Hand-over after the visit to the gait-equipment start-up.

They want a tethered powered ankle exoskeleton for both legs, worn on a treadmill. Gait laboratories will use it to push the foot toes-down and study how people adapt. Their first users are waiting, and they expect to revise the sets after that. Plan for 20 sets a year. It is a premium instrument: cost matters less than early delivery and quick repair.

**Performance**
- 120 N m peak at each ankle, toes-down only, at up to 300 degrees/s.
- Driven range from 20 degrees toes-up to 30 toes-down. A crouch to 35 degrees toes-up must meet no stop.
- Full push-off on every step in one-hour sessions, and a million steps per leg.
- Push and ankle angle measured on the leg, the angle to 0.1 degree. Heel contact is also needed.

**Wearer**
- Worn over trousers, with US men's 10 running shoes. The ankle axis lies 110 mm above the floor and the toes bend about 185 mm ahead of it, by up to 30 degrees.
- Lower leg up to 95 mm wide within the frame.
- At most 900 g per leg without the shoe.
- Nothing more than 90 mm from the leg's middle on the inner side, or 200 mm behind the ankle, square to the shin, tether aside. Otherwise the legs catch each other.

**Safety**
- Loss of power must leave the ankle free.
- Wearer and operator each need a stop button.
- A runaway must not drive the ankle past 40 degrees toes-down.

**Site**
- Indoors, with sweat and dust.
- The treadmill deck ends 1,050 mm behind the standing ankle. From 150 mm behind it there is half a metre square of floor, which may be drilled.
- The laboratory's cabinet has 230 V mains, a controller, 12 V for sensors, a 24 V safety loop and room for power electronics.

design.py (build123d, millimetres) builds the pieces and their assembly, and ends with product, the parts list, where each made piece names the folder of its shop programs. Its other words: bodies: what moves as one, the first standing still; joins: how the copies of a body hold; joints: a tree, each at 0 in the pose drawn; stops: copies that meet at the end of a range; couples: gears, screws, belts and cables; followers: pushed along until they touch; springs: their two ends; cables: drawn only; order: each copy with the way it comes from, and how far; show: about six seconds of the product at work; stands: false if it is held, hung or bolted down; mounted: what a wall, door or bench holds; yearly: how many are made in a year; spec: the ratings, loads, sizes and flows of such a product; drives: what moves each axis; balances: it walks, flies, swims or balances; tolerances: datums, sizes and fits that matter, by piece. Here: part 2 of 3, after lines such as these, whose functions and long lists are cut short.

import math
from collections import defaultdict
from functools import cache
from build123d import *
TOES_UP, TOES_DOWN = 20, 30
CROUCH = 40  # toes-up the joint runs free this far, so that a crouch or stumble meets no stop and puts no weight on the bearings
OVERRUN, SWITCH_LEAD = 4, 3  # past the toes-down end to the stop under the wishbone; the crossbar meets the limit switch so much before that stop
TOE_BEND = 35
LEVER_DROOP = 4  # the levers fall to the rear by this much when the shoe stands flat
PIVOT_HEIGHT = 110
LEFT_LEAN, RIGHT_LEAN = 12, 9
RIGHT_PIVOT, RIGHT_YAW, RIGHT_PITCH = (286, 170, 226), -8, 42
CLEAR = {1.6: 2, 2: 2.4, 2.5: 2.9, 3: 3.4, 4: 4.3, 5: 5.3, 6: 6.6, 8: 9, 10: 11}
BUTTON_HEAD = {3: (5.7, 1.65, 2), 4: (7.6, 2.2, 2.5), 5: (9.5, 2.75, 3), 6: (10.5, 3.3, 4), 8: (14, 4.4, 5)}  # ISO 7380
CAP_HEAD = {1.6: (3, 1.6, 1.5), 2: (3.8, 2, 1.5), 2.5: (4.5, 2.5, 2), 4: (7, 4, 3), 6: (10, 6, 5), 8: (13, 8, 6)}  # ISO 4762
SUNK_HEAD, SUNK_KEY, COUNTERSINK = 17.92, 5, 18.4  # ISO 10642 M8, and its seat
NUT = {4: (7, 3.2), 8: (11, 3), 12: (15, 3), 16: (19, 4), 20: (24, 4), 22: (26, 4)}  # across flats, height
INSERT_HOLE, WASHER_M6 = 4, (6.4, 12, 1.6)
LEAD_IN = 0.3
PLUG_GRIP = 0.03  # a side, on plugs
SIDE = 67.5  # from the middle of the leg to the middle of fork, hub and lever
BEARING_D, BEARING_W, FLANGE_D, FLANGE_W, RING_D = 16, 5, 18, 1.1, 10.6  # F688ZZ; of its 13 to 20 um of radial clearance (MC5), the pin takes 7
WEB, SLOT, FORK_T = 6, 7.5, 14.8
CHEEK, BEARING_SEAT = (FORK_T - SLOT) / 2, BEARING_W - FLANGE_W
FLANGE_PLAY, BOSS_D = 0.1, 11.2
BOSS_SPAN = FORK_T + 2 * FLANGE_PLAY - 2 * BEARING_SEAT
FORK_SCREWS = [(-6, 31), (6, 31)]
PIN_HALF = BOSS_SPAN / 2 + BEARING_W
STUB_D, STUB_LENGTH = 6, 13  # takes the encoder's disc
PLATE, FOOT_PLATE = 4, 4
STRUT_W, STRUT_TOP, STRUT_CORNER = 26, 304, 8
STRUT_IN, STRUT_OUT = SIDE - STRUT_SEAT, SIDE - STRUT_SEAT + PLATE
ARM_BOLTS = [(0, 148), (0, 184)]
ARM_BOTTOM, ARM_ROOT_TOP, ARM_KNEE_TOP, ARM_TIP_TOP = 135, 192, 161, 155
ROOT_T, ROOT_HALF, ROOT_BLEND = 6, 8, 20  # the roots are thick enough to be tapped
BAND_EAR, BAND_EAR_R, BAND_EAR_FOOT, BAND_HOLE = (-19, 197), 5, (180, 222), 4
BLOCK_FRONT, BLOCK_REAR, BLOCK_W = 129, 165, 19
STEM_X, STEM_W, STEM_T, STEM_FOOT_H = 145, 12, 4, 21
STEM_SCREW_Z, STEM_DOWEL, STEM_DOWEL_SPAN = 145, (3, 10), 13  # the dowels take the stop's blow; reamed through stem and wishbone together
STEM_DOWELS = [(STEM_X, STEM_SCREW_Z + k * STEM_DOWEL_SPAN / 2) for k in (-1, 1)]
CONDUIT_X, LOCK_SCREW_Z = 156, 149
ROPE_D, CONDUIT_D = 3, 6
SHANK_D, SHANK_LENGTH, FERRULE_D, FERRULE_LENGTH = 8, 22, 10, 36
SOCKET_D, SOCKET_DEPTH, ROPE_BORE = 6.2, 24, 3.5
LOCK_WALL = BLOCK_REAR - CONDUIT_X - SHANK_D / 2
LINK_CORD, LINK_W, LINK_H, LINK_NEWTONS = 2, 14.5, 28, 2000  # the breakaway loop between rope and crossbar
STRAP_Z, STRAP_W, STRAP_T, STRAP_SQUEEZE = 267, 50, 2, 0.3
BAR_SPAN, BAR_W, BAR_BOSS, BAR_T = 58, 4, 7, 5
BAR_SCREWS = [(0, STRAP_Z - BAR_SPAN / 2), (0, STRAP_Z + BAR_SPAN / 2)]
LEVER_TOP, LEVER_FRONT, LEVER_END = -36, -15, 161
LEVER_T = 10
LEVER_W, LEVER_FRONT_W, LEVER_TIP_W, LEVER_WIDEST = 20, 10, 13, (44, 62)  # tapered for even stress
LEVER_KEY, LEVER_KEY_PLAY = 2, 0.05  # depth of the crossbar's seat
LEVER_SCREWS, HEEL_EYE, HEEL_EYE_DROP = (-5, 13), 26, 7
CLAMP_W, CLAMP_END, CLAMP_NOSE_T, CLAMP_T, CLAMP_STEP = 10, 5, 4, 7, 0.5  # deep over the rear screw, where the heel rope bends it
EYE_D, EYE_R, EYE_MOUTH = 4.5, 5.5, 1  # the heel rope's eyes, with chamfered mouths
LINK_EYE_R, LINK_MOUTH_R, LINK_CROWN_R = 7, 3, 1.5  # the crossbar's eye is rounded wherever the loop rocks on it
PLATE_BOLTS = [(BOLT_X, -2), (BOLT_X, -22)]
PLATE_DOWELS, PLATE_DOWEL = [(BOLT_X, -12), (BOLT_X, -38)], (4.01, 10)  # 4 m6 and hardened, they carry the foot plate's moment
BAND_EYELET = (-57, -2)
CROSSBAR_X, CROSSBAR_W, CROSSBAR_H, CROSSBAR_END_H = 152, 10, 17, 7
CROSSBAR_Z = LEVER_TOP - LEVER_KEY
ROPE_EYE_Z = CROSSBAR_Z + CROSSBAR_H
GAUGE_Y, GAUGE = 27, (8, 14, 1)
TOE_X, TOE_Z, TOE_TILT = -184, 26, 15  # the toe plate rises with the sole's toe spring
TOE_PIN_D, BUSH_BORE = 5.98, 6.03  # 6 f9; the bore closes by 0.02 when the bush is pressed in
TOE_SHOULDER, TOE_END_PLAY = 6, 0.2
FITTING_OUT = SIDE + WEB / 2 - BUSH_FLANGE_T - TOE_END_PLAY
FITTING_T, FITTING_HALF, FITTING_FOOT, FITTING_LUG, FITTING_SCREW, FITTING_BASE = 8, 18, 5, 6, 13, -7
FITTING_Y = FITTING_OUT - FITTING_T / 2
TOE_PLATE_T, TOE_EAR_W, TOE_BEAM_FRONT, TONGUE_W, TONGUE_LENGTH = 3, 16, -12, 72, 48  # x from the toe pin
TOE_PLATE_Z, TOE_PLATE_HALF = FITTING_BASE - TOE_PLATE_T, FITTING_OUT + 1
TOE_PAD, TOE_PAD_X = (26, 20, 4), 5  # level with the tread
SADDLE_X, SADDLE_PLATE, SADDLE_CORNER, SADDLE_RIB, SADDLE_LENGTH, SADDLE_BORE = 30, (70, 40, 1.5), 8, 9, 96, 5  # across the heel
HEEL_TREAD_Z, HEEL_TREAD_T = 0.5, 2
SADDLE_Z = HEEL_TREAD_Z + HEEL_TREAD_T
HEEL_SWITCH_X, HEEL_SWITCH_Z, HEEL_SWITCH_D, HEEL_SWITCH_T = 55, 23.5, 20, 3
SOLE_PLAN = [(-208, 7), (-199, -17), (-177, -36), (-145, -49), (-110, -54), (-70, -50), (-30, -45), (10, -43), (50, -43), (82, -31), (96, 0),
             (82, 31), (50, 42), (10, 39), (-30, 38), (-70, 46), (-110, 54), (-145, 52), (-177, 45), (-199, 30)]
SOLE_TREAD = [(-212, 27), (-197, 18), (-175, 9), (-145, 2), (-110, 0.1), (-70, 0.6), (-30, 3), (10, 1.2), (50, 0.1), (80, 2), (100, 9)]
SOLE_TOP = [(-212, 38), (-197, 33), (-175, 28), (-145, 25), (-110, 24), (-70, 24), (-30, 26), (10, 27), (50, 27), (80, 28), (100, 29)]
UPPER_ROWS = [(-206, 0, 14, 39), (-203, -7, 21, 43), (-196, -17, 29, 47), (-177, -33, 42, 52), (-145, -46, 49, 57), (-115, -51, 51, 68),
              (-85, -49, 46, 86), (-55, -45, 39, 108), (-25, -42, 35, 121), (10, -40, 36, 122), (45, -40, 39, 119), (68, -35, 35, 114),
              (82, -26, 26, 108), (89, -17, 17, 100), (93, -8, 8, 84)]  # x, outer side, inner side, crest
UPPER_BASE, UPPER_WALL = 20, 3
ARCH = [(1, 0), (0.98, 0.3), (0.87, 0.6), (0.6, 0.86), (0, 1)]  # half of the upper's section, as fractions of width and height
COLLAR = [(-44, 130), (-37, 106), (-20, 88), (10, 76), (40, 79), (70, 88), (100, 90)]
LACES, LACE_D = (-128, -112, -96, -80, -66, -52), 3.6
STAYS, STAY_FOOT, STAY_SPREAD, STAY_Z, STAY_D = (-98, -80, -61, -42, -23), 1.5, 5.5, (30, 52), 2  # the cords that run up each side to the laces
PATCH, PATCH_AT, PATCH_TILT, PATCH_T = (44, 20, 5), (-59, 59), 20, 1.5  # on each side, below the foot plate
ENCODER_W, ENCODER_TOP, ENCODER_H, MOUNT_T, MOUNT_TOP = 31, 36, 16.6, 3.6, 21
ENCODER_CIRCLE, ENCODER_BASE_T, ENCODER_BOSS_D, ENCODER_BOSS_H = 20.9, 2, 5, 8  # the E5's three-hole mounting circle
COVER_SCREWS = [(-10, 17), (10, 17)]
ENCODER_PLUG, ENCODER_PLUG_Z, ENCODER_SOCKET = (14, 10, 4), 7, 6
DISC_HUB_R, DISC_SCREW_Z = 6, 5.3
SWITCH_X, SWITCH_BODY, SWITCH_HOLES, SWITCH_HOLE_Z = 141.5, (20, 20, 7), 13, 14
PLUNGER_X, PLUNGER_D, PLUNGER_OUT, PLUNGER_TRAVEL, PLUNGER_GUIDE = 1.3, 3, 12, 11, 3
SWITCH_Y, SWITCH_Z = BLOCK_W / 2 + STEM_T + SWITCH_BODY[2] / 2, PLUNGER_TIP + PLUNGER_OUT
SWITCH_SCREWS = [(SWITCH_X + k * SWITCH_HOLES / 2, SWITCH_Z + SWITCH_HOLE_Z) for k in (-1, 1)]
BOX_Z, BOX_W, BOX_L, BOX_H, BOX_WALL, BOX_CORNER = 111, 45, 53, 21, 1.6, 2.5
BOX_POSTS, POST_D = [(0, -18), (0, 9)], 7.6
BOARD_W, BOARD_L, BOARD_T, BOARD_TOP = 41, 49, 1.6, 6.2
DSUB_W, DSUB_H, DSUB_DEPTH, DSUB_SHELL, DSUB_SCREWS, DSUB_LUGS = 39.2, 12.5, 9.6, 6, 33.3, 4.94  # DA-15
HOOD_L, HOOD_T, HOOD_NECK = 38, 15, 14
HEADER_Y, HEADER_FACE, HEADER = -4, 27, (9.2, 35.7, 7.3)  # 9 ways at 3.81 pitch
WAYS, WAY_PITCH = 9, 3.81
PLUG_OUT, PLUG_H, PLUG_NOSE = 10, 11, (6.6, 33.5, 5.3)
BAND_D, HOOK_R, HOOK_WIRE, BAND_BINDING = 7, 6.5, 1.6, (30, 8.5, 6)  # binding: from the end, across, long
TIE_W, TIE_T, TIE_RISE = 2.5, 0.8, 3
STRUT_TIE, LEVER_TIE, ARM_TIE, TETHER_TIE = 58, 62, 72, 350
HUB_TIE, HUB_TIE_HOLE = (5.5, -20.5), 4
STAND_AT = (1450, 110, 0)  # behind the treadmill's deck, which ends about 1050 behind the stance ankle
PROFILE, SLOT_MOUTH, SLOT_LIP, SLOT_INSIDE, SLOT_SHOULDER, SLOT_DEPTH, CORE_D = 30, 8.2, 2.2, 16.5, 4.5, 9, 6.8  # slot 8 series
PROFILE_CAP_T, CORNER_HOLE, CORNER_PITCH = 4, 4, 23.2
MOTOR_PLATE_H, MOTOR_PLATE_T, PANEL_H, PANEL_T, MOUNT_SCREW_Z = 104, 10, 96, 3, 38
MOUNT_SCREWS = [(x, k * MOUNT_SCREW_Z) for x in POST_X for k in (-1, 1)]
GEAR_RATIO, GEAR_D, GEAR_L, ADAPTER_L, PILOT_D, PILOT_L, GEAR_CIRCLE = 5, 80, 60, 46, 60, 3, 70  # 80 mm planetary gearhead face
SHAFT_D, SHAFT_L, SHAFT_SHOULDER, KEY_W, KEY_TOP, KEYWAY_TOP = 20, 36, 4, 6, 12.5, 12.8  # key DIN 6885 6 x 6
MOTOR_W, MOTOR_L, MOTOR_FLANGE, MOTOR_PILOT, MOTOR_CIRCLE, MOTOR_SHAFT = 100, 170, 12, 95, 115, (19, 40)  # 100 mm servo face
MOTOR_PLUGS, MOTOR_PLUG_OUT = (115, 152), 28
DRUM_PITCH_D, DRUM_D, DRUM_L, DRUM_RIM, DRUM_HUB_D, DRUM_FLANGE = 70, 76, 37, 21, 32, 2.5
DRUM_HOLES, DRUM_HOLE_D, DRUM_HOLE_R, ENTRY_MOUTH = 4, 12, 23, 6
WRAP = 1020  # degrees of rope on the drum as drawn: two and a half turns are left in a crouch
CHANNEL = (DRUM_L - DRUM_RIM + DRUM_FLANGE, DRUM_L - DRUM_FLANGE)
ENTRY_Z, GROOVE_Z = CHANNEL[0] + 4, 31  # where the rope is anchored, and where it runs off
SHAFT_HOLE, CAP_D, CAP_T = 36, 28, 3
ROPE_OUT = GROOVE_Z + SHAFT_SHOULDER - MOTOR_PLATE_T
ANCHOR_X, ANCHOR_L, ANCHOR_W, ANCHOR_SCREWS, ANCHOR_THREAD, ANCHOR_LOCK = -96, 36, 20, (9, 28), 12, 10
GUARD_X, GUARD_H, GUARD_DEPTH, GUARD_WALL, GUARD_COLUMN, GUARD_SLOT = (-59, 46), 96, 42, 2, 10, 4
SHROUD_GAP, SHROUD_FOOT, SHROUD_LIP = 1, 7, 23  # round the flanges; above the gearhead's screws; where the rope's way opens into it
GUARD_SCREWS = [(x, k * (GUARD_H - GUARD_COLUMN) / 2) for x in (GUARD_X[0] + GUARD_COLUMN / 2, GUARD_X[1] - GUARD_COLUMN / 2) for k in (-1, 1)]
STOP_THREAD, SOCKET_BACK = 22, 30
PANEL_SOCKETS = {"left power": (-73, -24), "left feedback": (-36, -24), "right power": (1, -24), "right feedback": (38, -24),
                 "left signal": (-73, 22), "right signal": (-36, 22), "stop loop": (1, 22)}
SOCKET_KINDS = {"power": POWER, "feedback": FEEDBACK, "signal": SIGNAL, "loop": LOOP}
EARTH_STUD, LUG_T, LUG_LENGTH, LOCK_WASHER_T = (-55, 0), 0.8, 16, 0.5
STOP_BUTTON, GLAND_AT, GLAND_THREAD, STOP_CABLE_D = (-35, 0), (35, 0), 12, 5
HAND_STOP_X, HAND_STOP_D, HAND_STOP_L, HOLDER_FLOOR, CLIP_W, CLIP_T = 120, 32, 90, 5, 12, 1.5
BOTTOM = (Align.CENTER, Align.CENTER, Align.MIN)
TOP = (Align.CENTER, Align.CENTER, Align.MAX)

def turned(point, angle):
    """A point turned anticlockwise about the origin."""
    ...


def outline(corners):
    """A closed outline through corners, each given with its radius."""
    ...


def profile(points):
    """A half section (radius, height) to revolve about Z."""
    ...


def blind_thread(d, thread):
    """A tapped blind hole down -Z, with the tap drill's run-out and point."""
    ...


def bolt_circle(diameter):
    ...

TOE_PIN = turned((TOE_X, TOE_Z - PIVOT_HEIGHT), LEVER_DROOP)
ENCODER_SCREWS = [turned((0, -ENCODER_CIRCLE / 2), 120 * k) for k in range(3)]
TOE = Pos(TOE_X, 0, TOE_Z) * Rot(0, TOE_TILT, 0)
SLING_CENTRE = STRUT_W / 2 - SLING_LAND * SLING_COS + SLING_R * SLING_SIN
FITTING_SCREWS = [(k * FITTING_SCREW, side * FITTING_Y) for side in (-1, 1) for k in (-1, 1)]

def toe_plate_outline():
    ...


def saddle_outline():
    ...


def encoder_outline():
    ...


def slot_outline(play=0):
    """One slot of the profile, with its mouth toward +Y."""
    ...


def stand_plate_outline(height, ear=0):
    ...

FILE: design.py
def make_connector_panel():
    with BuildPart() as panel:
        with BuildSketch():
            add(stand_plate_outline(PANEL_H))
            with Locations(*MOUNT_SCREWS):
                Circle(CLEAR[6] / 2, mode=Mode.SUBTRACT)
            for name, spot in PANEL_SOCKETS.items():
                with Locations(spot):
                    Circle(SOCKET_KINDS[name.split()[1]][1] / 2 + 0.25, mode=Mode.SUBTRACT)
            with Locations(EARTH_STUD):
                Circle(CLEAR[4] / 2, mode=Mode.SUBTRACT)
        extrude(amount=PANEL_T)
    return panel.part


DRUM_HOLE_SPOTS = [turned((0, DRUM_HOLE_R), 360 / DRUM_HOLES * k - WRAP) for k in range(DRUM_HOLES)]
GROOVE_ROOT = (DRUM_PITCH_D - ROPE_D) / 2
ROPE_ENTRY = Vector(*turned((0, GROOVE_ROOT), -WRAP), ENTRY_Z)
KNOT = Vector(*DRUM_HOLE_SPOTS[0], ENTRY_Z)


def make_drum():
    """The rope's turns lie side by side between two flanges. The dead turns hold most of the pull; the end passes a flared hole to a stopper knot in the first lightening hole."""
    rim, hub, bore, step, edge = DRUM_D / 2, DRUM_HUB_D / 2, SHAFT_D / 2, DRUM_L - DRUM_RIM, 0.5
    channel = [(rim, CHANNEL[0]), (GROOVE_ROOT, CHANNEL[0]), (GROOVE_ROOT, CHANNEL[1]), (rim, CHANNEL[1])]
    with BuildPart() as drum:
        revolve(profile([(bore + edge, 0), (hub - edge, 0), (hub, edge), (hub, step), (rim - edge, step), (rim, step + edge), *channel, (rim, DRUM_L - edge),
                         (rim - edge, DRUM_L), (bore, DRUM_L), (bore, edge)]), Axis.Z)
        Box(KEYWAY_TOP, KEY_W, DRUM_L, align=(Align.MIN, Align.CENTER, Align.MIN), mode=Mode.SUBTRACT)
        with Locations(*((x, y, DRUM_L) for x, y in DRUM_HOLE_SPOTS)):
            Hole(DRUM_HOLE_D / 2, DRUM_RIM)
        with Locations(Plane(ROPE_ENTRY, z_dir=ROPE_ENTRY - KNOT)):
            CounterSinkHole(ROPE_BORE / 2, ENTRY_MOUTH / 2, (ROPE_ENTRY - KNOT).length, counter_sink_angle=90)
    return drum.part


def make_drum_cap():
    with BuildPart() as cap:
        Cylinder(CAP_D / 2, CAP_T, align=BOTTOM)
        Hole(CLEAR[6] / 2)
    return cap.part


ANCHOR_H = ROPE_OUT + SHANK_D / 2 + LOCK_WALL


def anchor_outline():
    return outline([((x, y * ANCHOR_W / 2), 2) for x, y in ((0, -1), (ANCHOR_L, -1), (ANCHOR_L, 1), (0, 1))])


def make_conduit_anchor():
    with BuildPart() as anchor:
        extrude(anchor_outline(), amount=ANCHOR_H)
        with Locations(Plane((0, 0, ROPE_OUT), z_dir=(-1, 0, 0))):
            CounterSinkHole(SHANK_D / 2, SHANK_D / 2 + LEAD_IN, counter_sink_angle=90)
        with Locations((ANCHOR_LOCK, 0, ANCHOR_H)):
            Hole(4 / 2, ANCHOR_H - ROPE_OUT)
        with Locations(*(Plane((x, 0, 0), z_dir=(0, 0, -1)) for x in ANCHOR_SCREWS)):
            add(blind_thread(6, ANCHOR_THREAD), mode=Mode.SUBTRACT)
    return anchor.part


def make_drum_guard():
    """Its shroud runs closer round the flanges than the rope is thick, so a slack rope can neither leave the drum nor cross a turn.
    The rope's slot is open toward the motor plate: the guard lifts off with the rope in place."""
    shroud, way = DRUM_D / 2 + SHROUD_GAP, (GUARD_X[0], DRUM_PITCH_D / 2)
    with BuildPart() as guard:
        with BuildSketch() as plan:
            with Locations((sum(GUARD_X) / 2, 0)):
                RectangleRounded(GUARD_X[1] - GUARD_X[0], GUARD_H, GUARD_COLUMN / 2)
        extrude(amount=GUARD_DEPTH)
        with BuildSketch():
            offset(plan.sketch, -GUARD_WALL, mode=Mode.ADD)
            with Locations(*GUARD_SCREWS):
                Circle(GUARD_COLUMN / 2, mode=Mode.SUBTRACT)
            Circle(shroud + GUARD_WALL, mode=Mode.SUBTRACT)
            with Locations(way):
                Rectangle(-GUARD_X[0], GUARD_SLOT + 2 * GUARD_WALL, align=(Align.MIN, Align.CENTER), mode=Mode.SUBTRACT)
            Circle(shroud)
        extrude(amount=GUARD_DEPTH - GUARD_WALL, mode=Mode.SUBTRACT)
        Cylinder(shroud + GUARD_WALL + 0.5, SHROUD_FOOT, align=BOTTOM, mode=Mode.SUBTRACT)
        with Locations(way):
            Box(-GUARD_X[0], GUARD_SLOT, ROPE_OUT + GUARD_SLOT, align=(Align.MIN, Align.CENTER, Align.MIN), mode=Mode.SUBTRACT)
        with Locations((0, way[1])):
            Box(SHROUD_LIP, 3 * GUARD_SLOT, ROPE_OUT + GUARD_SLOT, align=(Align.MAX, Align.MAX, Align.MIN), mode=Mode.SUBTRACT)
            Box(shroud - GUARD_SLOT, 3 * GUARD_SLOT, SHROUD_FOOT, align=(Align.MAX, Align.CENTER, Align.MIN), mode=Mode.SUBTRACT)
        with Locations(*GUARD_SCREWS):
            Hole(CLEAR[4] / 2 + 0.1)
    return guard.part


# ---------------------------------------------------------------- bought: shoe

def side_view(upper, lower):
    """All that lies between two curves (x, z), right across the shoe."""
    with BuildPart(mode=Mode.PRIVATE) as slab:
        with BuildSketch(Plane.XZ):
            with BuildLine():
                Spline(upper)
                Spline(lower)
                Line(upper[0], lower[0])
                Line(upper[-1], lower[-1])
            make_face()
        extrude(amount=SIDE, both=True)
    return slab.part


def last(rows, wall):
    """The shoe's upper as a solid, or with a wall the room in it."""
    sections = []
    for x, outer, inner, crest in rows:
        middle, half, height = (outer + inner) / 2, (inner - outer) / 2 - wall, crest - wall - UPPER_BASE
        arch = [(x, middle + k * half, UPPER_BASE + h * height) for k, h in ARCH + [(-k, h) for k, h in reversed(ARCH[:-1])]]
        sections.append(Wire([Edge.make_spline(arch, parameters=list(range(len(arch)))), Edge.make_line(arch[-1], arch[0])]))
    return Solid.make_loft(sections)


@cache
def make_left_sole():
    with BuildPart() as sole:
        with BuildSketch(Plane.XY.offset(-1)):
            with BuildLine():
                Spline(SOLE_PLAN, periodic=True)
            make_face()
        extrude(amount=PIVOT_HEIGHT, dir=(0, 0, 1))
        add(side_view(SOLE_TOP, SOLE_TREAD), mode=Mode.INTERSECT)
        fillet(sole.faces().sort_by(Axis.Z)[0].edges(), 4)
        with BuildSketch(Plane(TOE).offset(TOE_PLATE_Z)):  # slit of the toe plate
            add(toe_plate_outline())
            Rectangle(TONGUE_LENGTH, 2 * SIDE, align=(Align.MAX, Align.CENTER))
        extrude(amount=TOE_PLATE_T, mode=Mode.SUBTRACT)
        with BuildSketch(Plane.XY.offset(-1)), Locations((SADDLE_X, 0)):  # rebate and groove of the heel saddle
            add(saddle_outline(), rotation=90)
        extrude(amount=1 + SADDLE_Z + SADDLE_PLATE[2], mode=Mode.SUBTRACT)
        with Locations((SADDLE_X, 0, SADDLE_Z)):
            Box(SADDLE_RIB, 2 * SIDE, SADDLE_RIB, align=BOTTOM, mode=Mode.SUBTRACT)
        with Locations((HEEL_SWITCH_X, 0, HEEL_SWITCH_Z)):  # pocket and lead slit of the heel switch
            Cylinder(HEEL_SWITCH_D / 2, HEEL_SWITCH_D, align=BOTTOM, mode=Mode.SUBTRACT)
            Box(HEEL_SWITCH_T, SIDE, HEEL_SWITCH_D, align=(Align.CENTER, Align.MAX, Align.MIN), mode=Mode.SUBTRACT)
    return sole.part


@cache
def make_left_upper():
    outside = last(UPPER_ROWS, 0)
    on_top = lambda x, y: Vector(x, y, max(point.Z for point, _ in outside.find_intersection_points(Axis((x, y, 0), (0, 0, 1)))))
    on_side = lambda x, z, side: max((point for point, _ in outside.find_intersection_points(Axis((x, 0, z), (0, 1, 0)))), key=lambda point: side * point.Y)
    cords = [(LACE_D, on_top(x, -22) - (0, 0, 2.5), on_top(x, 0) + (0, 0, 0.8), on_top(x, 20) - (0, 0, 2.5)) for x in LACES]
    cords += [(STAY_D, *(on_side(x + k * (STAY_FOOT + f * STAY_SPREAD), STAY_Z[0] + f * (STAY_Z[1] - STAY_Z[0]), side) for f in (0, 0.5, 1)))
              for x in STAYS for k in (-1, 1) for side in (-1, 1)]
    with BuildPart() as upper:
        with BuildSketch(Plane.XZ), Locations(PATCH_AT):
            RectangleRounded(*PATCH, rotation=PATCH_TILT)
        extrude(amount=SIDE, both=True)
        add(last(UPPER_ROWS, -PATCH_T), mode=Mode.INTERSECT)
        add(outside)
        for d, *points in cords:
            cord = Edge.make_three_point_arc(*points)
            with BuildSketch(Plane(cord @ 0, z_dir=cord % 0)):
                Circle(d / 2)
            sweep(path=cord)
        add(last(UPPER_ROWS[2:-1], UPPER_WALL), mode=Mode.SUBTRACT)
        add(side_view([(x, 150) for x, _ in COLLAR], COLLAR), mode=Mode.SUBTRACT)
        add(side_view(SOLE_TOP, SOLE_TREAD[:1] + [(x, 0) for x, _ in SOLE_TREAD[1:]]), mode=Mode.SUBTRACT)
    return upper.part


def make_right_sole():
    with BuildPart() as sole:
        mirror(make_left_sole(), Plane.XZ)
    return sole.part


def make_right_upper():
    with BuildPart() as upper:
        mirror(make_left_upper(), Plane.XZ)
    return upper.part


def make_heel_switch():
    with BuildPart() as switch:
        Cylinder(HEEL_SWITCH_D / 2 - 0.2, HEEL_SWITCH_T, align=BOTTOM)
    return switch.part


# ---------------------------------------------------------------- bought: sensors, plugs, bands

def make_encoder_base():
    with BuildPart() as base:
        extrude(encoder_outline(), amount=ENCODER_BASE_T)
        with Locations(*COVER_SCREWS):
            Cylinder(ENCODER_BOSS_D / 2, ENCODER_BOSS_H, align=BOTTOM)
            Hole(2.5 / 2)
        Hole(STUB_D / 2 + 1)
        with Locations(*ENCODER_SCREWS):
            Hole(CLEAR[1.6] / 2)
    return base.part


def make_encoder():
    with BuildPart() as case:
        with BuildSketch(Plane.XY.offset(ENCODER_BASE_T)):
            add(encoder_outline())
        extrude(amount=ENCODER_H - ENCODER_BASE_T)
        fillet(case.edges().group_by(Axis.Z)[-1], 2)
        Cylinder(ENCODER_W / 2 - 2, ENCODER_H - 2, align=BOTTOM, mode=Mode.SUBTRACT)
        with Locations(*COVER_SCREWS):
            Cylinder(ENCODER_BOSS_D / 2 + 0.1, ENCODER_BOSS_H, align=BOTTOM, mode=Mode.SUBTRACT)
            Hole(CLEAR[2.5] / 2)
        with Locations(Plane((0, 0, DISC_SCREW_Z), z_dir=(0, 1, 0))):  # way to the hub's set screw
            Cylinder(CLEAR[3] / 2, ENCODER_W, align=TOP, mode=Mode.SUBTRACT)
        with Locations((0, ENCODER_TOP, ENCODER_PLUG_Z)):
            Box(ENCODER_PLUG[0], 2 * ENCODER_SOCKET, ENCODER_PLUG[2] - 2 * PLUG_GRIP, mode=Mode.SUBTRACT)
    return case.part


def make_encoder_disc():
    bore = STUB_D / 2 + 0.01
    with BuildPart() as disc:
        revolve(profile([(bore, 2.3), (DISC_HUB_R, 2.3), (DISC_HUB_R, 7), (12.7, 7), (12.7, 7.6), (DISC_HUB_R, 7.6), (DISC_HUB_R, 9), (bore, 9)]), Axis.Z)
        with Locations(Plane((0, 0, DISC_SCREW_Z), z_dir=(0, 1, 0))):
            Cylinder(3 / 2, 2 * DISC_HUB_R, align=TOP, mode=Mode.SUBTRACT)
    return disc.part


def make_encoder_plug():
    with BuildPart() as plug:
        Box(*ENCODER_PLUG, align=(Align.CENTER, Align.MIN, Align.CENTER))
    return plug.part


def make_limit_switch():
    width, height, thickness = SWITCH_BODY
    with BuildPart() as switch:
        with BuildSketch():
            with Locations((0, height / 2)):
                RectangleRounded(width, height, 1)
            with Locations((-SWITCH_HOLES / 2, SWITCH_HOLE_Z), (SWITCH_HOLES / 2, SWITCH_HOLE_Z)):
                Circle(CLEAR[2] / 2, mode=Mode.SUBTRACT)
        extrude(amount=thickness / 2, both=True)
        with Locations((-8, height + 2), (8, height + 2)):
            Box(0.6, 4, 3)
        with Locations(Plane((PLUNGER_X, 0, 0), z_dir=(0, 1, 0))):
            Cylinder(PLUNGER_D / 2 + 0.1, PLUNGER_GUIDE, align=BOTTOM, mode=Mode.SUBTRACT)
            with Locations((0, 0, PLUNGER_GUIDE)):
                Cylinder(PLUNGER_D / 2 + 0.7, PLUNGER_GUIDE + PLUNGER_TRAVEL, align=BOTTOM, mode=Mode.SUBTRACT)
    return switch.part


def make_switch_plunger():
    with BuildPart() as plunger:
        with Locations((0, 0, PLUNGER_D / 2 - PLUNGER_OUT)):
            Sphere(PLUNGER_D / 2, arc_size2=0, align=None)
            Cylinder(PLUNGER_D / 2, PLUNGER_GUIDE + PLUNGER_OUT - PLUNGER_D / 2, align=BOTTOM)
        with Locations((0, 0, PLUNGER_GUIDE)):
            Cylinder(PLUNGER_D / 2 + 0.6, PLUNGER_GUIDE, align=BOTTOM)
    return plunger.part


def make_gauge_bridge():
    with BuildPart() as gauge:
        with BuildSketch():
            RectangleRounded(*GAUGE[:2], 1)
        extrude(amount=GAUGE[2])
    return gauge.part


def dsub_shell(grow):
    half, depth = 12.3 + grow, 3.9 + grow
    return outline([((-half + 1.3, -depth), 2), ((half - 1.3, -depth), 2), ((half, depth), 2), ((-half, depth), 2)])


def make_signal_socket():
    """DA-15, right-angled; Z points to the plug."""
    with BuildPart() as socket:
        Box(DSUB_W, DSUB_H, DSUB_DEPTH, align=TOP)
        extrude(dsub_shell(0), amount=DSUB_SHELL)
        with BuildSketch():
            with GridLocations(DSUB_SCREWS, 0, 2, 1):
                RegularPolygon(2.4, 6, major_radius=False)
                Circle(3 / 2, mode=Mode.SUBTRACT)
        extrude(amount=DSUB_SHELL)
    return socket.part


def make_signal_plug():
    """DA-15 in a metallised hood."""
    half, neck, ledge = DSUB_W / 2, HOOD_NECK / 2, DSUB_SHELL + 22
    side = [((half, DSUB_SHELL), 1), ((half, ledge), 1), ((half - 7, ledge), 0), ((neck, DSUB_SHELL + HOOD_L - 5), 3), ((neck, DSUB_SHELL + HOOD_L), 1)]
    with BuildPart() as plug:
        extrude(Plane.XZ * outline(side + [((-x, z), radius) for (x, z), radius in reversed(side)]), amount=HOOD_T / 2, both=True)
        extrude(Pos(0, 0, 0.5) * dsub_shell(0.5), amount=DSUB_SHELL - 0.5)
        extrude(dsub_shell(-PLUG_GRIP), amount=DSUB_SHELL, mode=Mode.SUBTRACT)
        with GridLocations(DSUB_SCREWS, 0, 2, 1):
            Cylinder(CLEAR[3] / 2, ledge, align=BOTTOM, mode=Mode.SUBTRACT)
        with Locations((0, 0, DSUB_SHELL + HOOD_L)):
            Hole(CONDUIT_D / 2 + 0.2, 10)
    return plug.part


def make_plug_thumbscrew():
    with BuildPart() as screw:
        Cylinder(3 / 2, 26, align=TOP)
        Cylinder(2.6, 14, align=BOTTOM)
        chamfer(screw.edges().sort_by(Axis.Z)[-1], 0.5)
    return screw.part


def make_terminal_header():
    """X points to the plug; the origin lies on the board, under the mouth."""
    with BuildPart() as header:
        Box(*HEADER, align=(Align.MAX, Align.CENTER, Align.MIN))
        with Locations((0, 0, HEADER[2] / 2)):
            Box(*PLUG_NOSE[:2], PLUG_NOSE[2] - 2 * PLUG_GRIP, align=(Align.MAX, Align.CENTER, Align.CENTER), mode=Mode.SUBTRACT)
    return header.part


def make_terminal_plug():
    with BuildPart() as plug:
        Box(PLUG_OUT, WAYS * WAY_PITCH + 0.8, PLUG_H, align=(Align.MIN, Align.CENTER, Align.MIN))
        chamfer(plug.edges().filter_by(Axis.Y).group_by(Axis.Z)[-1], 1.5)
        with Locations((0, 0, HEADER[2] / 2)):
            Box(*PLUG_NOSE, align=(Align.MAX, Align.CENTER, Align.CENTER))
        with Locations((PLUG_OUT / 2, 0, PLUG_H)), GridLocations(0, WAY_PITCH, 1, WAYS):
            Hole(1.4, 2.5)
        with Locations((PLUG_OUT, 0, HEADER[2] / 2)), GridLocations(0, WAY_PITCH, 1, WAYS):
            Box(8, 2.8, 3, mode=Mode.SUBTRACT)
    return plug.part


def make_return_band(length):
    """Latex tube with a wire hook in each end, as stretched between its two holes."""
    neck = 2 * HOOK_R + HOOK_WIRE / 2
    with BuildPart() as band:
        with Locations((0, 0, neck)):
            Cylinder(BAND_D / 2, length - 2 * neck, align=BOTTOM)
        with Locations((0, 0, neck + BAND_BINDING[0])):
            Cylinder(BAND_BINDING[1] / 2, BAND_BINDING[2], align=BOTTOM)
        for z, way in ((0, 1), (length, -1)):
            with Locations(Plane((0, 0, z + way * (HOOK_R + HOOK_WIRE / 2)), z_dir=(1, 0, 0))):
                Torus(HOOK_R, HOOK_WIRE / 2)
    return band.part


LINK_BEND = LINK_MOUTH_R + LINK_CORD / 2
LINK_PATH = outline([((-LINK_W / 2, 0), LINK_BEND), ((LINK_W / 2, 0), LINK_BEND), ((0, LINK_H), (ROPE_D + LINK_CORD) / 2)]).outer_wire()
LINK_Z = ROPE_EYE_Z + (EYE_D - LINK_CORD) / 2
LINK_TOP = LINK_Z + LINK_PATH.bounding_box().max.Y


def make_breakaway_loop():
    """The rope is tied to it. It works at under 45 % of its strength, parts before the frame yields or buckles, and is renewed for each session."""
    with BuildPart() as loop:
        with BuildSketch(Plane(LINK_PATH @ 0, z_dir=LINK_PATH % 0)):
            Circle(LINK_CORD / 2)
        sweep(path=LINK_PATH)
    return loop.part


def make_cable_tie(half):
    """As drawn tight round the corners that are given for one half; its head lies over the last."""
    with BuildPart() as tie:
        with BuildSketch() as loop:
            add(outline([(corner, 0) for corner in half + [(-x, y) for x, y in reversed(half)]]))
            inside = loop.sketch
            offset(amount=TIE_T)
            add(inside, mode=Mode.SUBTRACT)
        extrude(amount=TIE_W / 2, both=True)
        with Locations((0, half[-1][1] + TIE_T / 2, 0)):
            Box(4, 3, 4, align=(Align.CENTER, Align.MIN, Align.CENTER))
    return tie.part


def make_bar_tie(width, thickness):
    """Round a flat bar and the leads on its face."""
    return make_cable_tie([(width / 2, -thickness), (width / 2, 0), (TIE_RISE, TIE_RISE)])


def make_hub_tie():
    """From the hole in the hub's web down round lead, lever and clamp."""
    top = HUB_TIE[1] - LEVER_TOP
    return make_cable_tie([(WEB / 2, TIE_T), (LEVER_W / 2, top - 1), (LEVER_W / 2 - 3, top + LEVER_T), (CLAMP_W / 2, top + LEVER_T + CLAMP_T)])


def make_tether_tie():
    """Binds the signal cable to its conduit, which takes the pull off the plug and keeps left and right apart."""
    r = CONDUIT_D / 2
    return make_cable_tie([(1.4 * r, -r), (2 * r, -0.4 * r), (2 * r, 0.4 * r), (1.4 * r, r)])


# ---------------------------------------------------------------- bought: drives

def make_gearhead():
    """Z points along the output shaft; the origin lies in the mounting face."""
    back = -GEAR_L - ADAPTER_L
    with BuildPart() as case:
        Cylinder(GEAR_D / 2, GEAR_L, align=TOP)
        Cylinder(PILOT_D / 2 - 0.02, PILOT_L, align=BOTTOM)
        with BuildSketch(Plane.XY.offset(back)):
            RectangleRounded(MOTOR_W, MOTOR_W, 8)
        extrude(amount=ADAPTER_L)
        revolve(profile([(0, PILOT_L), (12.55, PILOT_L), (12.55, -25), (30, -25), (30, -GEAR_L), (21, -GEAR_L), (21, back + 9.9), (14, back + 9.9), (14, back + 4), (MOTOR_PILOT / 2, back + 4),
                         (MOTOR_PILOT / 2, back), (0, back)]), Axis.Z, mode=Mode.SUBTRACT)
        with Locations(*bolt_circle(GEAR_CIRCLE)):
            Cylinder(6 / 2, 14, align=TOP, mode=Mode.SUBTRACT)
        with Locations(*((x, y, back) for x, y in bolt_circle(MOTOR_CIRCLE))):
            Cylinder(8 / 2, 18, align=BOTTOM, mode=Mode.SUBTRACT)
    return case.part


def make_gearhead_shaft():
    """Planet carrier and keyed output shaft."""
    end, seat = SHAFT_SHOULDER + SHAFT_L, SHAFT_D / 2 - 0.01  # h7
    with BuildPart() as shaft:
        revolve(profile([(0, end), (seat - 0.5, end), (seat, end - 0.5), (seat, SHAFT_SHOULDER), (12.5, SHAFT_SHOULDER), (12.5, -25.1),
                         (29.5, -25.1), (29.5, 0.1 - GEAR_L), (7.1, 0.1 - GEAR_L), (7.1, -35), (0, -35)]), Axis.Z)
        with BuildSketch(Plane.YZ.offset(KEY_TOP)):
            with Locations((0, SHAFT_SHOULDER + SHAFT_L / 2)):
                SlotOverall(28, KEY_W, rotation=90)
        extrude(amount=-KEY_W)
        with Locations((0, 0, end)):
            Hole(6 / 2, 16)
    return shaft.part


def make_gearhead_sun():
    """Sun pinion and the keyed hub that takes the motor's shaft."""
    back, (d, length) = -GEAR_L - ADAPTER_L, MOTOR_SHAFT
    with BuildPart() as sun:
        revolve(profile([(0, -35.5), (7, -35.5), (7, -GEAR_L - 0.1), (20.9, -GEAR_L - 0.1), (20.9, back + 10), (d / 2, back + 10), (d / 2, back + length + 1),
                         (0, back + length + 1)]), Axis.Z)
        with Locations((0, 0, back)):
            Box(KEYWAY_TOP - 0.5, KEY_W, length, align=(Align.MIN, Align.CENTER, Align.MIN), mode=Mode.SUBTRACT)
    return sun.part

def make_servo_motor():
    with BuildPart() as motor:
        with BuildSketch():
            RectangleRounded(MOTOR_W, MOTOR_W, 8)
        extrude(amount=-MOTOR_FLANGE)
        with BuildSketch(Plane.XY.offset(-MOTOR_FLANGE)):
            Rectangle(MOTOR_W, MOTOR_W)
            with Locations(*bolt_circle(MOTOR_CIRCLE + 14)):
                RectangleRounded(26, 26, 8, mode=Mode.SUBTRACT)
        extrude(amount=MOTOR_FLANGE - MOTOR_L)
        Cylinder(MOTOR_PILOT / 2 - 0.02, PILOT_L, align=BOTTOM)
        with Locations((0, 0, -MOTOR_L)):
            Cylinder(34, 22, align=TOP)  # encoder cover
        with Locations(*(Plane((MOTOR_W / 2, 0, -z), z_dir=(1, 0, 0)) for z in MOTOR_PLUGS)):
            Box(26, 26, 4, align=BOTTOM)
            Cylinder(11.5, MOTOR_PLUG_OUT, align=BOTTOM)
        revolve(profile([(0, PILOT_L), (10.05, PILOT_L), (10.05, -30), (25.5, -30), (25.5, -140), (10.05, -140), (10.05, -MOTOR_L - 5), (22, -MOTOR_L - 5),
                         (22, -MOTOR_L - 12), (0, -MOTOR_L - 12)]), Axis.Z, mode=Mode.SUBTRACT)
        with Locations(*bolt_circle(MOTOR_CIRCLE)):
            Hole(CLEAR[8] / 2, MOTOR_FLANGE)
    return motor.part


def make_servo_rotor():
    d, length = MOTOR_SHAFT
    with BuildPart() as rotor:
        revolve(profile([(0, length), (d / 2, length), (d / 2, PILOT_L), (10, PILOT_L), (10, -30.1), (25, -30.1), (25, -139.9), (10, -139.9), (10, -MOTOR_L - 8),
                         (20, -MOTOR_L - 8), (20, -MOTOR_L - 9), (0, -MOTOR_L - 9)]), Axis.Z)
        with BuildSketch(Plane.YZ.offset(KEY_TOP - 0.5)):
            with Locations((0, length - 16)):
                SlotOverall(28, KEY_W, rotation=90)
        extrude(amount=-KEY_W)
    return rotor.part


def make_panel_socket(kind, key=0):
    size, thread, _ = kind
    bore, back = size / 2 - 2, thread / 2 - 1
    with BuildPart() as socket:
        revolve(profile([(0, 4), (bore, 4), (bore, 16), (size / 2, 16), (size / 2, 3), (size / 2 + 1.5, 3), (size / 2 + 1.5, 0), (thread / 2, 0), (thread / 2, -12),
                         (back, -12), (back, 6 - SOCKET_BACK), (max(back - 2.5, 2.8), -SOCKET_BACK), (0, -SOCKET_BACK)]), Axis.Z)
        with PolarLocations(bore, 1, start_angle=90 + key):
            Box(size / 8, size / 10, 15, align=BOTTOM)
    return socket.part


def make_cable_gland():
    with BuildPart() as gland:
        with BuildSketch():
            RegularPolygon(NUT[GLAND_THREAD][0] / 2, 6, major_radius=False)
        extrude(amount=4)
        Cylinder(GLAND_THREAD / 2, 16)
        with Locations((0, 0, 6)):
            Cylinder(8, 14, align=BOTTOM)
        chamfer(gland.edges().sort_by(Axis.Z)[-1], 2)
        Hole(STOP_CABLE_D / 2)
    return gland.part


def make_hand_stop():
    """A grip with the button under the thumb. It hangs in its holder until the wearer takes it in hand."""
    r, half = HAND_STOP_D / 2, HAND_STOP_L / 2
    with BuildPart() as grip:
        revolve(profile([(0, half + 16), (10, half + 15), (15, half + 12), (15, half + 8), (9, half + 6), (9, half), (r + 2, half), (r + 2, CLIP_W / 2), (r, CLIP_W / 2),
                         (r, 8 - half), (6, -half), (4, -half - 18), (0, -half - 18)]), Axis.Z)
    return grip.part


def make_hand_stop_holder():
    """Spring clip; Z points away from the panel."""
    r, middle = HAND_STOP_D / 2 - PLUG_GRIP, HOLDER_FLOOR + HAND_STOP_D / 2
    with BuildPart() as clip:
        with BuildSketch(Plane.XZ):
            Rectangle(CLIP_W + 2 * CLIP_T, middle, align=(Align.CENTER, Align.MIN))
            with Locations((0, middle)):
                Circle(r + CLIP_T)
                Circle(r, mode=Mode.SUBTRACT)
                Rectangle(1.6 * r, HAND_STOP_D, align=(Align.CENTER, Align.MIN), mode=Mode.SUBTRACT)
            with Locations((0, CLIP_T)):
                Rectangle(CLIP_W, middle, align=(Align.CENTER, Align.MIN), mode=Mode.SUBTRACT)
        extrude(amount=CLIP_W / 2, both=True)
        Hole(CLEAR[4] / 2)
    return clip.part


def make_stop_button():
    with BuildPart() as button:
        revolve(profile([(0, 32), (12, 31), (20, 27), (20, 21), (11, 19), (11, 10), (15, 10), (15, 0), (STOP_THREAD / 2, 0), (STOP_THREAD / 2, -12), (10, -12),
                         (10, -SOCKET_BACK - 10), (0, -SOCKET_BACK - 10)]), Axis.Z)
    return button.part


def make_earth_lug():
    with BuildPart() as lug:
        with BuildSketch():
            Circle(4)
            Rectangle(LUG_LENGTH, 4, align=(Align.MIN, Align.CENTER))
            Circle(CLEAR[4] / 2, mode=Mode.SUBTRACT)
        extrude(amount=LUG_T)
        with Locations(Plane((LUG_LENGTH, 0, 2.2), z_dir=(1, 0, 0))):
            Cylinder(2.2, LUG_LENGTH / 2, align=TOP)
    return lug.part


# ---------------------------------------------------------------- bought: standard parts

def make_button_screw(d, length):
    across, height, key = BUTTON_HEAD[d]
    with BuildPart() as screw:
        with BuildSketch(Plane.XZ):
            with BuildLine():
                Polyline((0.21 * across, height), (0, height), (0, -length), (0.38 * d, -length), (d / 2, 0.12 * d - length), (d / 2, 0), (across / 2, 0), (across / 2, 0.15 * height))
                ThreePointArc((across / 2, 0.15 * height), (0.38 * across, 0.65 * height), (0.21 * across, height))
            make_face()
        revolve(axis=Axis.Z)
        with BuildSketch(Plane.XY.offset(height)):
            RegularPolygon(key / 2, 6, major_radius=False)
        extrude(amount=-0.6 * height, mode=Mode.SUBTRACT)
    return screw.part


def make_cap_screw(d, length):
    across, height, key = CAP_HEAD[d]
    with BuildPart() as screw:
        Cylinder(across / 2, height, align=BOTTOM)
        Cylinder(d / 2, length, align=TOP)
        chamfer(screw.edges().filter_by(GeomType.CIRCLE).sort_by(Axis.Z)[::3], 0.1 * d)
        with BuildSketch(Plane.XY.offset(height)):
            RegularPolygon(key / 2, 6, major_radius=False)
        extrude(amount=-0.55 * height, mode=Mode.SUBTRACT)
    return screw.part


def make_sunk_screw(d, length):
    head, tip = SUNK_HEAD / 2, 0.1 * d
    with BuildPart() as screw:
        revolve(profile([(0, 0), (head, 0), (d / 2, d / 2 - head), (d / 2, tip - length), (d / 2 - tip, -length), (0, -length)]), Axis.Z)
        with BuildSketch():
            RegularPolygon(SUNK_KEY / 2, 6, major_radius=False)
        extrude(amount=-0.44 * d, mode=Mode.SUBTRACT)
    return screw.part


def make_set_screw(d, length):
    with BuildPart() as screw:
        Cylinder(d / 2, length, align=TOP)
        chamfer(screw.edges().sort_by(Axis.Z)[0], 0.12 * d)
        with BuildSketch():
            RegularPolygon(d / 4, 6, major_radius=False)
        extrude(amount=-0.4 * d, mode=Mode.SUBTRACT)
    return screw.part


def make_dowel(d, length):
    with BuildPart() as dowel:
        Cylinder(d / 2, length, align=BOTTOM)
        chamfer(dowel.edges().filter_by(GeomType.CIRCLE), 0.1 * d)
    return dowel.part


def make_toe_pin():
    """Shoulder screw; the origin lies at the foot of the shoulder."""
    with BuildPart() as pin:
        Cylinder(5 / 2, 8, align=TOP)
        Cylinder(TOE_PIN_D / 2, TOE_SHOULDER, align=BOTTOM)
        with Locations((0, 0, TOE_SHOULDER)):
            Cylinder(5, 4, align=BOTTOM)
        chamfer(pin.edges().sort_by(Axis.Z)[-1], 0.5)
        with BuildSketch(Plane.XY.offset(TOE_SHOULDER + 4)):
            RegularPolygon(3 / 2, 6, major_radius=False)
        extrude(amount=-2.5, mode=Mode.SUBTRACT)
    return pin.part


def make_nut(d):
    across, height = NUT[d]
    with BuildPart() as nut:
        with BuildSketch():
            RegularPolygon(across / 2, 6, major_radius=False)
            Circle(d / 2, mode=Mode.SUBTRACT)
        extrude(amount=height)
    return nut.part


def make_ring(bore, outside, height):
    with BuildPart() as ring:
        Cylinder(outside / 2, height, align=BOTTOM)
        Hole(bore / 2)
    return ring.part


def make_bearing_outer_ring():
    """The origin lies under the flange."""
    with BuildPart() as ring:
        revolve(profile([(RING_D / 2 + 0.1, 0.3 - BEARING_SEAT), (7, 0.3 - BEARING_SEAT), (7, -BEARING_SEAT), (BEARING_D / 2, -BEARING_SEAT), (BEARING_D / 2, 0), (FLANGE_D / 2, 0),
                         (FLANGE_D / 2, FLANGE_W), (7, FLANGE_W), (7, FLANGE_W - 0.3), (RING_D / 2 + 0.1, FLANGE_W - 0.3)]), Axis.Z)
    return ring.part


def make_insert():
    with BuildPart() as insert:
        Cylinder(INSERT_HOLE / 2, 6, align=TOP)
        Hole(3 / 2)
    return insert.part


def make_slot_nut(d):
    """Drawn in the profile's own section."""
    with BuildPart() as nut:
        extrude(slot_outline(play=0.2), amount=8, both=True)
        Cylinder(d / 2, 2 * PROFILE, rotation=(90, 0, 0), mode=Mode.SUBTRACT)
    return nut.part


def make_profile_cap():
    with BuildPart() as cap:
        with BuildSketch():
            RectangleRounded(PROFILE, PROFILE, 2)
        extrude(amount=PROFILE_CAP_T)
        fillet(cap.edges().group_by(Axis.Z)[-1], 1.5)
        Cylinder(CORE_D / 2 + PLUG_GRIP, 10, align=TOP)
    return cap.part


# ---------------------------------------------------------------- places, bodies and order of assembly

places, bodies = defaultdict(list), defaultdict(list, fixed=[])
joins, joints, stops, couples, followers, springs, drives, cables, order, mounted = ([] for _ in range(10))
STAND = Pos(*STAND_AT)
SHOE = {"left": Pos(0, 0, PIVOT_HEIGHT), "right": Pos(*RIGHT_PIVOT) * Rot(0, 0, RIGHT_YAW) * Rot(0, -RIGHT_PITCH, 0)}
LEAN, OUTER = {"left": LEFT_LEAN, "right": RIGHT_LEAN}, {"left": -1, "right": 1}
SHANK = {leg: SHOE[leg] * Rot(0, -LEAN[leg], 0) for leg in SHOE}
FOOT = {leg: SHOE[leg] * Rot(0, LEVER_DROOP, 0) for leg in SHOE}
FLOOR = {leg: SHOE[leg] * Pos(0, 0, -PIVOT_HEIGHT) for leg in SHOE}
SHANK_BODY, TOE_BODY = {"left": "left shank", "right": "fixed"}, {"left": "fixed", "right": "right toe"}
UP, DOWN, FLIP = (0, 0, 1), (0, 0, -1), Rot(180, 0, 0)
ARM_TIE_AT = {leg: SHANK[leg] * Location(Plane((ARM_TIE, side * STRUT_IN, (ARM_BOTTOM + ARM_KNEE_TOP) / 2), x_dir=(0, 0, -side), z_dir=(1, 0, 0))) for leg, side in OUTER.items()}
band_lengths, named = {}, {}


def point(frame, *spot):
    return [round(v, 3) for v in (frame * Pos(*spot)).position]


def heading(frame, *way):
    return [round(v, 5) for v in ((frame * Pos(*way)).position - frame.position).normalized()]


def facing(way, x, y, z):
    """A place whose Z points across the leg, and whose Y points up."""
    return Location(Plane((x, y, z), x_dir=(-way, 0, 0), z_dir=(0, way, 0)))


def upright(side, y, thickness):
    """The place of a flat piece that is drawn in side view, with its inner face at y."""
    return facing(-1, 0, side * y + (thickness if side > 0 else 0), 0)


def lay(name, place, body):
    places[name].append(place)
    copy = f"{name}-{len(places[name])}"
    bodies[body].append(copy)
    return copy


def fit(steps, name, place, body, way=UP, travel=30, together=(), join=None):
    """Places a copy and lists the step that brings it in from a direction of its own."""
    copy = lay(name, place, body)
    steps.append({"put": [copy, *together], "from": heading(place, *way), "travel": travel})
    if join:
        joins.append([copy, *join])
    return copy


def fit_group(steps, name, group, way, travel):
    steps += [{"group": name, "steps": group}, {"put": ["@" + name], "from": way, "travel": travel}]


def tie_on(steps, name, place, body, onto):
    copy = lay(name, place, body)
    steps.append({"put": [copy], "in_place": "tied"})
    joins.append([copy, onto, "tie"])


def side_frame(leg, side):
    """One side of a leg: fork, hub, bearings and pin, then strut, foot plate and lever."""
    steps, shank, foot, on_shank, on_foot, outer = [], SHANK[leg], FOOT[leg], SHANK_BODY[leg], leg + " foot", side == OUTER[leg]
    pivot, out = shank * facing(side, 0, side * SIDE, 0), (0, 0, -side)
    fork = fit(steps, "Ankle fork", pivot, on_shank)
    hub = fit(steps, "Foot hub", foot * facing(-1, 0, side * SIDE, 0), on_foot, (0, -1, 0), 40)
    rings = []
    for face in (pivot, pivot * FLIP):
        rings.append(lay("Bearing inner ring", face * Pos(0, 0, BOSS_SPAN / 2), on_foot))
        fit(steps, "Bearing outer ring", face * Pos(0, 0, FORK_T / 2 + FLANGE_PLAY), on_shank, together=rings[-1:], join=(fork, "glue"))
    pin = fit(steps, "Encoder pin" if outer else "Pivot pin", pivot * Pos(0, 0, PIN_HALF), on_foot, join=(hub, "press"))
    joins.extend([pin, ring, "press"] for ring in rings)
    fit(steps, "Washer M5", pivot * FLIP * Pos(0, 0, PIN_HALF), on_foot)
    fit(steps, "Button screw M5x8", pivot * FLIP * Pos(0, 0, PIN_HALF + 1), on_foot)

    strut = fit(steps, "Outer strut" if outer else "Inner strut", shank * upright(side, STRUT_IN, PLATE), on_shank, out)
    on_strut = shank * facing(side, 0, side * STRUT_OUT, 0)
    for spot in FORK_SCREWS:
        fit(steps, "Button screw M4x10", on_strut * Pos(*spot), on_shank)

    dowels = [fit(steps, "Dowel 4x10", foot * facing(side, x, side * (SIDE + WEB / 2 + FOOT_PLATE - PLATE_DOWEL[1]), z), on_foot, join=(hub, "press")) for x, z in PLATE_DOWELS]
    plate = fit(steps, "Foot plate", foot * upright(side, SIDE + WEB / 2, FOOT_PLATE), on_foot, out)
    joins.extend([dowel, plate, "press"] for dowel in dowels)
    fit(steps, "Toe bush", foot * facing(side, TOE_PIN[0], side * (SIDE + WEB / 2), TOE_PIN[1]), on_foot, DOWN, join=(plate, "press"))
    for x, z in PLATE_BOLTS:
        fit(steps, "Button screw M5x10", foot * facing(side, x, side * (SIDE + WEB / 2 + FOOT_PLATE), z), on_foot)
    under = foot * Pos(0, side * SIDE, LEVER_TOP - LEVER_T)
    lever = fit(steps, "Heel lever", under, on_foot, DOWN)
    fit(steps, "Lever clamp", under * facing(-1, 0, 0, 0), on_foot, (0, -1, 0))
    for screw, x, depth in zip(("Button screw M4x20", "Button screw M4x25"), LEVER_SCREWS, (CLAMP_NOSE_T, CLAMP_T)):
        fit(steps, screw, under * Pos(x, 0, -depth) * FLIP, on_foot)

    named[leg, side] = dict(strut=strut, lever=lever)
    return steps


def bolt_wishbone(steps, leg, side):
    for x, z in ARM_BOLTS:
        fit(steps, "Button screw M5x10", SHANK[leg] * facing(side, x, side * STRUT_OUT, z), SHANK_BODY[leg])


def sensors(steps, leg):
    """Encoder and amplifier box on the outer strut."""
    pivot, on_strut = (SHANK[leg] * facing(OUTER[leg], 0, OUTER[leg] * y, 0) for y in (SIDE, STRUT_OUT))
    body, case, box = SHANK_BODY[leg], pivot * Pos(0, 0, FORK_T / 2 + MOUNT_T), on_strut * Pos(0, BOX_Z)
    fit(steps, "Encoder mount", pivot * Pos(0, 0, FORK_T / 2), body)
    fit(steps, "Encoder base", case, body)
    for spot in ENCODER_SCREWS:
        fit(steps, "Cap screw M1.6x8", case * Pos(*spot, ENCODER_BASE_T), body)
    disc = lay("Encoder disc", case, leg + " foot")
    encoder = fit(steps, "Encoder", case, body, together=[disc])
    for spot in COVER_SCREWS:
        fit(steps, "Cap screw M2.5x12", case * Pos(*spot, ENCODER_H), body)
    fit(steps, "Set screw M3x3", case * Pos(0, -STUB_D / 2 - 3, DISC_SCREW_Z) * Rot(90, 0, 0), leg + " foot", travel=15)
    fit(steps, "Encoder plug", case * Pos(0, ENCODER_TOP - ENCODER_SOCKET, ENCODER_PLUG_Z), body, (0, 1, 0), 15, join=(encoder, "press"))

    fit(steps, "Box base", box, body)
    board = fit(steps, "Amplifier board", box * Pos(0, 0, BOARD_TOP - BOARD_T), body)
    dsub = box * Pos(0, BOX_L / 2, BOARD_TOP + DSUB_H / 2) * Rot(90, 0, 0) * Rot(0, 180, 0)
    socket = fit(steps, "Signal socket", dsub, body, (0, 1, 0), join=(board, "solder"))
    mouths = [box * Pos(k * HEADER_FACE, HEADER_Y, BOARD_TOP) * Rot(0, 0, 90 - 90 * k) for k in (1, -1)]
    headers = [fit(steps, "Terminal header", mouth, body, join=(board, "solder")) for mouth in mouths]
    group = []
    lid = fit(group, "Box lid", box * Pos(0, 0, BOARD_TOP), body)
    for spot in BOX_POSTS:
        fit(group, "Insert M3", box * Pos(*spot, BOARD_TOP) * FLIP, body, join=(lid, "press"))  # set hot
    fit_group(steps, leg + " lid", group, heading(box, *UP), 30)
    for spot in BOX_POSTS:
        fit(steps, "Button screw M3x16", box * Pos(*spot, -PLATE) * FLIP, body)
    for mouth, header in zip(mouths, headers):
        fit(steps, "Terminal plug", mouth, body, (1, 0, 0), 15, join=(header, "press"))
    fit(steps, "Signal plug", dsub, body, travel=15, join=(socket, "press"))
    for k in (-1, 1):
        fit(steps, "Plug thumbscrew", dsub * Pos(k * DSUB_SCREWS / 2, 0, DSUB_SHELL + 22), body)


def shoe(leg):
    """The shoe with its heel switch, heel saddle, toe plate and fittings."""
    steps, floor, body, hand = [], FLOOR[leg], TOE_BODY[leg], leg.capitalize()
    sole = fit(steps, hand + " sole", floor, leg + " foot", together=[lay(hand + " upper", floor, leg + " foot")])
    fit(steps, "Heel switch", floor * Pos(HEEL_SWITCH_X, 0, HEEL_SWITCH_Z), leg + " foot", travel=100, join=(sole, "glue"))
    saddle = fit(steps, "Heel saddle", floor * Pos(SADDLE_X, 0, SADDLE_Z) * Rot(0, 0, 90), leg + " foot", DOWN, join=(sole, "glue"))
    fit(steps, "Heel tread", floor * Pos(SADDLE_X, 0, HEEL_TREAD_Z) * Rot(0, 0, 90), leg + " foot", DOWN, join=(saddle, "glue"))
    toe = floor * TOE
    plate = fit(steps, "Toe plate", toe * Pos(0, 0, TOE_PLATE_Z), body, (-1, 0, 0), 90, join=(sole, "glue"))
    for side in (-1, 1):
        fit(steps, "Toe fitting", toe * facing(side, 0, side * FITTING_Y, 0), body, (0, 1, 0))
        fit(steps, "Toe pad", toe * Pos(TOE_PAD_X, side * (TOE_PLATE_HALF - TOE_PAD[1] / 2), TOE_PLATE_Z - TOE_PAD[2]), body, DOWN, join=(plate, "glue"))
    for spot in FITTING_SCREWS:
        fit(steps, "Button screw M4x8", toe * Pos(*spot, FITTING_BASE + FITTING_FOOT), body)
    named[leg, "sole"], named[leg, "toe plate"] = sole, plate
    return steps


def leg_unit(leg):
    steps, shank, foot, outer, on_shank, on_foot = [], SHANK[leg], FOOT[leg], OUTER[leg], SHANK_BODY[leg], leg + " foot"
    steps += side_frame(leg, outer)
    wishbone = fit(steps, "Wishbone", shank, on_shank, (0, -outer, 0))
    bolt_wishbone(steps, leg, outer)
    fit_group(steps, leg + " inner side", side_frame(leg, -outer), heading(shank, 0, -outer, 0), 40)
    bolt_wishbone(steps, leg, -outer)
    sensors(steps, leg)
    for x, z in STEM_DOWELS:
        fit(steps, "Dowel 3x10", shank * facing(outer, x, outer * (BLOCK_W / 2 + STEM_T - STEM_DOWEL[1]), z), on_shank, travel=15, join=(wishbone, "press"))
    stem = fit(steps, "Switch stem", shank * upright(outer, BLOCK_W / 2, STEM_T), on_shank, (0, 0, -outer), 15)
    fit(steps, "Button screw M4x10", shank * facing(outer, STEM_X, outer * (BLOCK_W / 2 + STEM_T), STEM_SCREW_Z), on_shank)
    fit(steps, "Ferrule", shank * Pos(CONDUIT_X, 0, ARM_TIP_TOP), on_shank)
    fit(steps, "Cap screw M4x8", shank * Pos(CONDUIT_X + SHANK_D / 2 - 0.02 + 8, 0, LOCK_SCREW_Z) * Rot(0, 90, 0), on_shank)

    switch_y = outer * SWITCH_Y
    plunger = lay("Switch plunger", shank * Pos(SWITCH_X + PLUNGER_X, switch_y, SWITCH_Z), leg + " plunger")
    switch = fit(steps, "Limit switch", shank * facing(-1, SWITCH_X, switch_y, SWITCH_Z), on_shank, (0, 0, -outer), together=[plunger])
    for x, z in SWITCH_SCREWS:
        fit(steps, "Cap screw M2x10", shank * facing(outer, x, switch_y + outer * SWITCH_BODY[2] / 2, z), on_shank)

    seat = foot * Pos(CROSSBAR_X, 0, CROSSBAR_Z)
    crossbar = fit(steps, "Crossbar", seat * Location(Plane.YZ), on_foot, (0, 1, 0))
    for side in (-1, 1):
        fit(steps, "Button screw M4x20", seat * Pos(0, side * SIDE, CROSSBAR_END_H), on_foot)
        fit(steps, "Nut M4", seat * Pos(0, side * SIDE, LEVER_KEY - LEVER_T) * FLIP, on_foot)
    stops.append({"joint": leg + " ankle", "at": LEAN[leg] + TOES_DOWN + OVERRUN, "between": [crossbar, stem]})
    fit(steps, "Gauge bridge", seat * Pos(0, outer * GAUGE_Y) * FLIP, on_foot, join=(crossbar, "glue"))
    tie_on(steps, "Breakaway loop", foot * facing(-1, CROSSBAR_X, 0, LINK_Z), on_foot, crossbar)

    fit_group(steps, leg + " shoe", shoe(leg), heading(FLOOR[leg], *DOWN), 130)
    for side in (-1, 1):
        fit(steps, "Toe pin", FLOOR[leg] * facing(side, TOE_X, side * FITTING_OUT, TOE_Z), TOE_BODY[leg])

    cuff, group = shank * Pos(0, 0, STRAP_Z), []
    sling = lay("Shin sling", cuff, on_shank)
    steps.append({"put": [sling], "in_place": "threaded"})
    fit(steps, "Shin pad", cuff * Pos(SLING_CENTRE, 0) * Rot(0, 0, 180), on_shank, UP, 60, join=(sling, "glue"))
    strap = fit(group, "Strap", cuff, on_shank, join=(sling, "sew"))
    fit(group, "Strap tab", cuff * Pos(STRUT_W / 2, 0), on_shank, (1, 0, 0), join=(strap, "sew"))  # its other end holds by hook and loop
    fit_group(steps, leg + " cuff", group, heading(shank, *UP), 80)
    for side in (-1, 1):
        on_strut = shank * facing(side, 0, side * STRUT_OUT, 0)
        fit(steps, "Strap bar", on_strut * Pos(0, STRAP_Z), on_shank)
        for spot in BAR_SCREWS:
            fit(steps, "Button screw M3x8", on_strut * Pos(*spot, BAR_T), on_shank)
        fit(steps, "Strut pad", shank * facing(-side, 0, side * (STRUT_IN - ROOT_T), (ARM_BOTTOM + ARM_ROOT_TOP) / 2), on_shank, join=(wishbone, "glue"))

        low = point(foot, BAND_EYELET[0], side * (SIDE + WEB / 2 + FOOT_PLATE / 2), BAND_EYELET[1])
        high = point(shank, BAND_EAR[0], side * (STRUT_IN + PLATE / 2), BAND_EAR[1])
        along = Vector(high) - Vector(low)
        band_lengths[leg] = along.length
        band = lay(leg.capitalize() + " return band", Location(Plane(low, x_dir=along.cross(Vector(heading(shank, 0, 1, 0))), z_dir=along)), on_shank)
        steps.append({"put": [band], "in_place": "opened"})
        springs.append({"copy": band, "from": [on_foot, low], "to": [on_shank, high]})

    parts = named[leg, outer]
    tie_on(steps, "Strut tie", shank * Pos(0, outer * STRUT_OUT, STRUT_TIE) * Rot(0, 0, 90 - 90 * outer), on_shank, parts["strut"])
    tie_on(steps, "Arm tie", ARM_TIE_AT[leg], on_shank, wishbone)
    tie_on(steps, "Lever tie", foot * Pos(LEVER_TIE, outer * SIDE, LEVER_TOP) * Location(Plane.YZ), on_foot, parts["lever"])
    tie_on(steps, "Hub tie", foot * Pos(HUB_TIE[0], outer * SIDE, HUB_TIE[1]) * Location(Plane.YZ) * FLIP, on_foot, parts["lever"])
    tag = lay("Tether tie", shank * Pos(CONDUIT_X, outer * CONDUIT_D / 2, TETHER_TIE) * Rot(0, 0, -90), on_shank)
    steps.append({"put": [tag], "in_place": "tied"})

    swing = leg == "right"
    across = heading(shank, 0, 1, 0)
    back = [-v for v in across]
    ankle = {"name": leg + " ankle", "type": "hinge", "at": point(shank, 0, 0, 0), "range": [LEAN[leg] - CROUCH, LEAN[leg] + TOES_DOWN + OVERRUN]}
    toe = {"name": leg + " toe", "type": "hinge", "at": point(FLOOR[leg], TOE_X, 0, TOE_Z), "range": [0, TOE_BEND], "flexes": named[leg, "sole"], "holds_by": "load"}
    if swing:
        joints.extend([ankle | {"on": on_shank, "moves": on_foot, "axis": back}, toe | {"on": on_foot, "moves": TOE_BODY[leg], "axis": across}])
    else:
        joints.extend([toe | {"on": TOE_BODY[leg], "moves": on_foot, "axis": back}, ankle | {"on": on_foot, "moves": on_shank, "axis": across}])
    joints.append({"name": leg + " limit switch", "type": "slide", "on": on_shank, "moves": leg + " plunger", "at": point(shank, SWITCH_X + PLUNGER_X, switch_y, SWITCH_Z),
                   "axis": heading(shank, *UP), "range": [0, PLUNGER_TRAVEL]})
    stops.extend({"joint": leg + " limit switch", "at": at, "between": [plunger, switch]} for at in (0, PLUNGER_TRAVEL))
    followers.append({"joint": leg + " limit switch", "between": [plunger, crossbar], "toward": -1})  # the switch's own spring returns it
    return steps
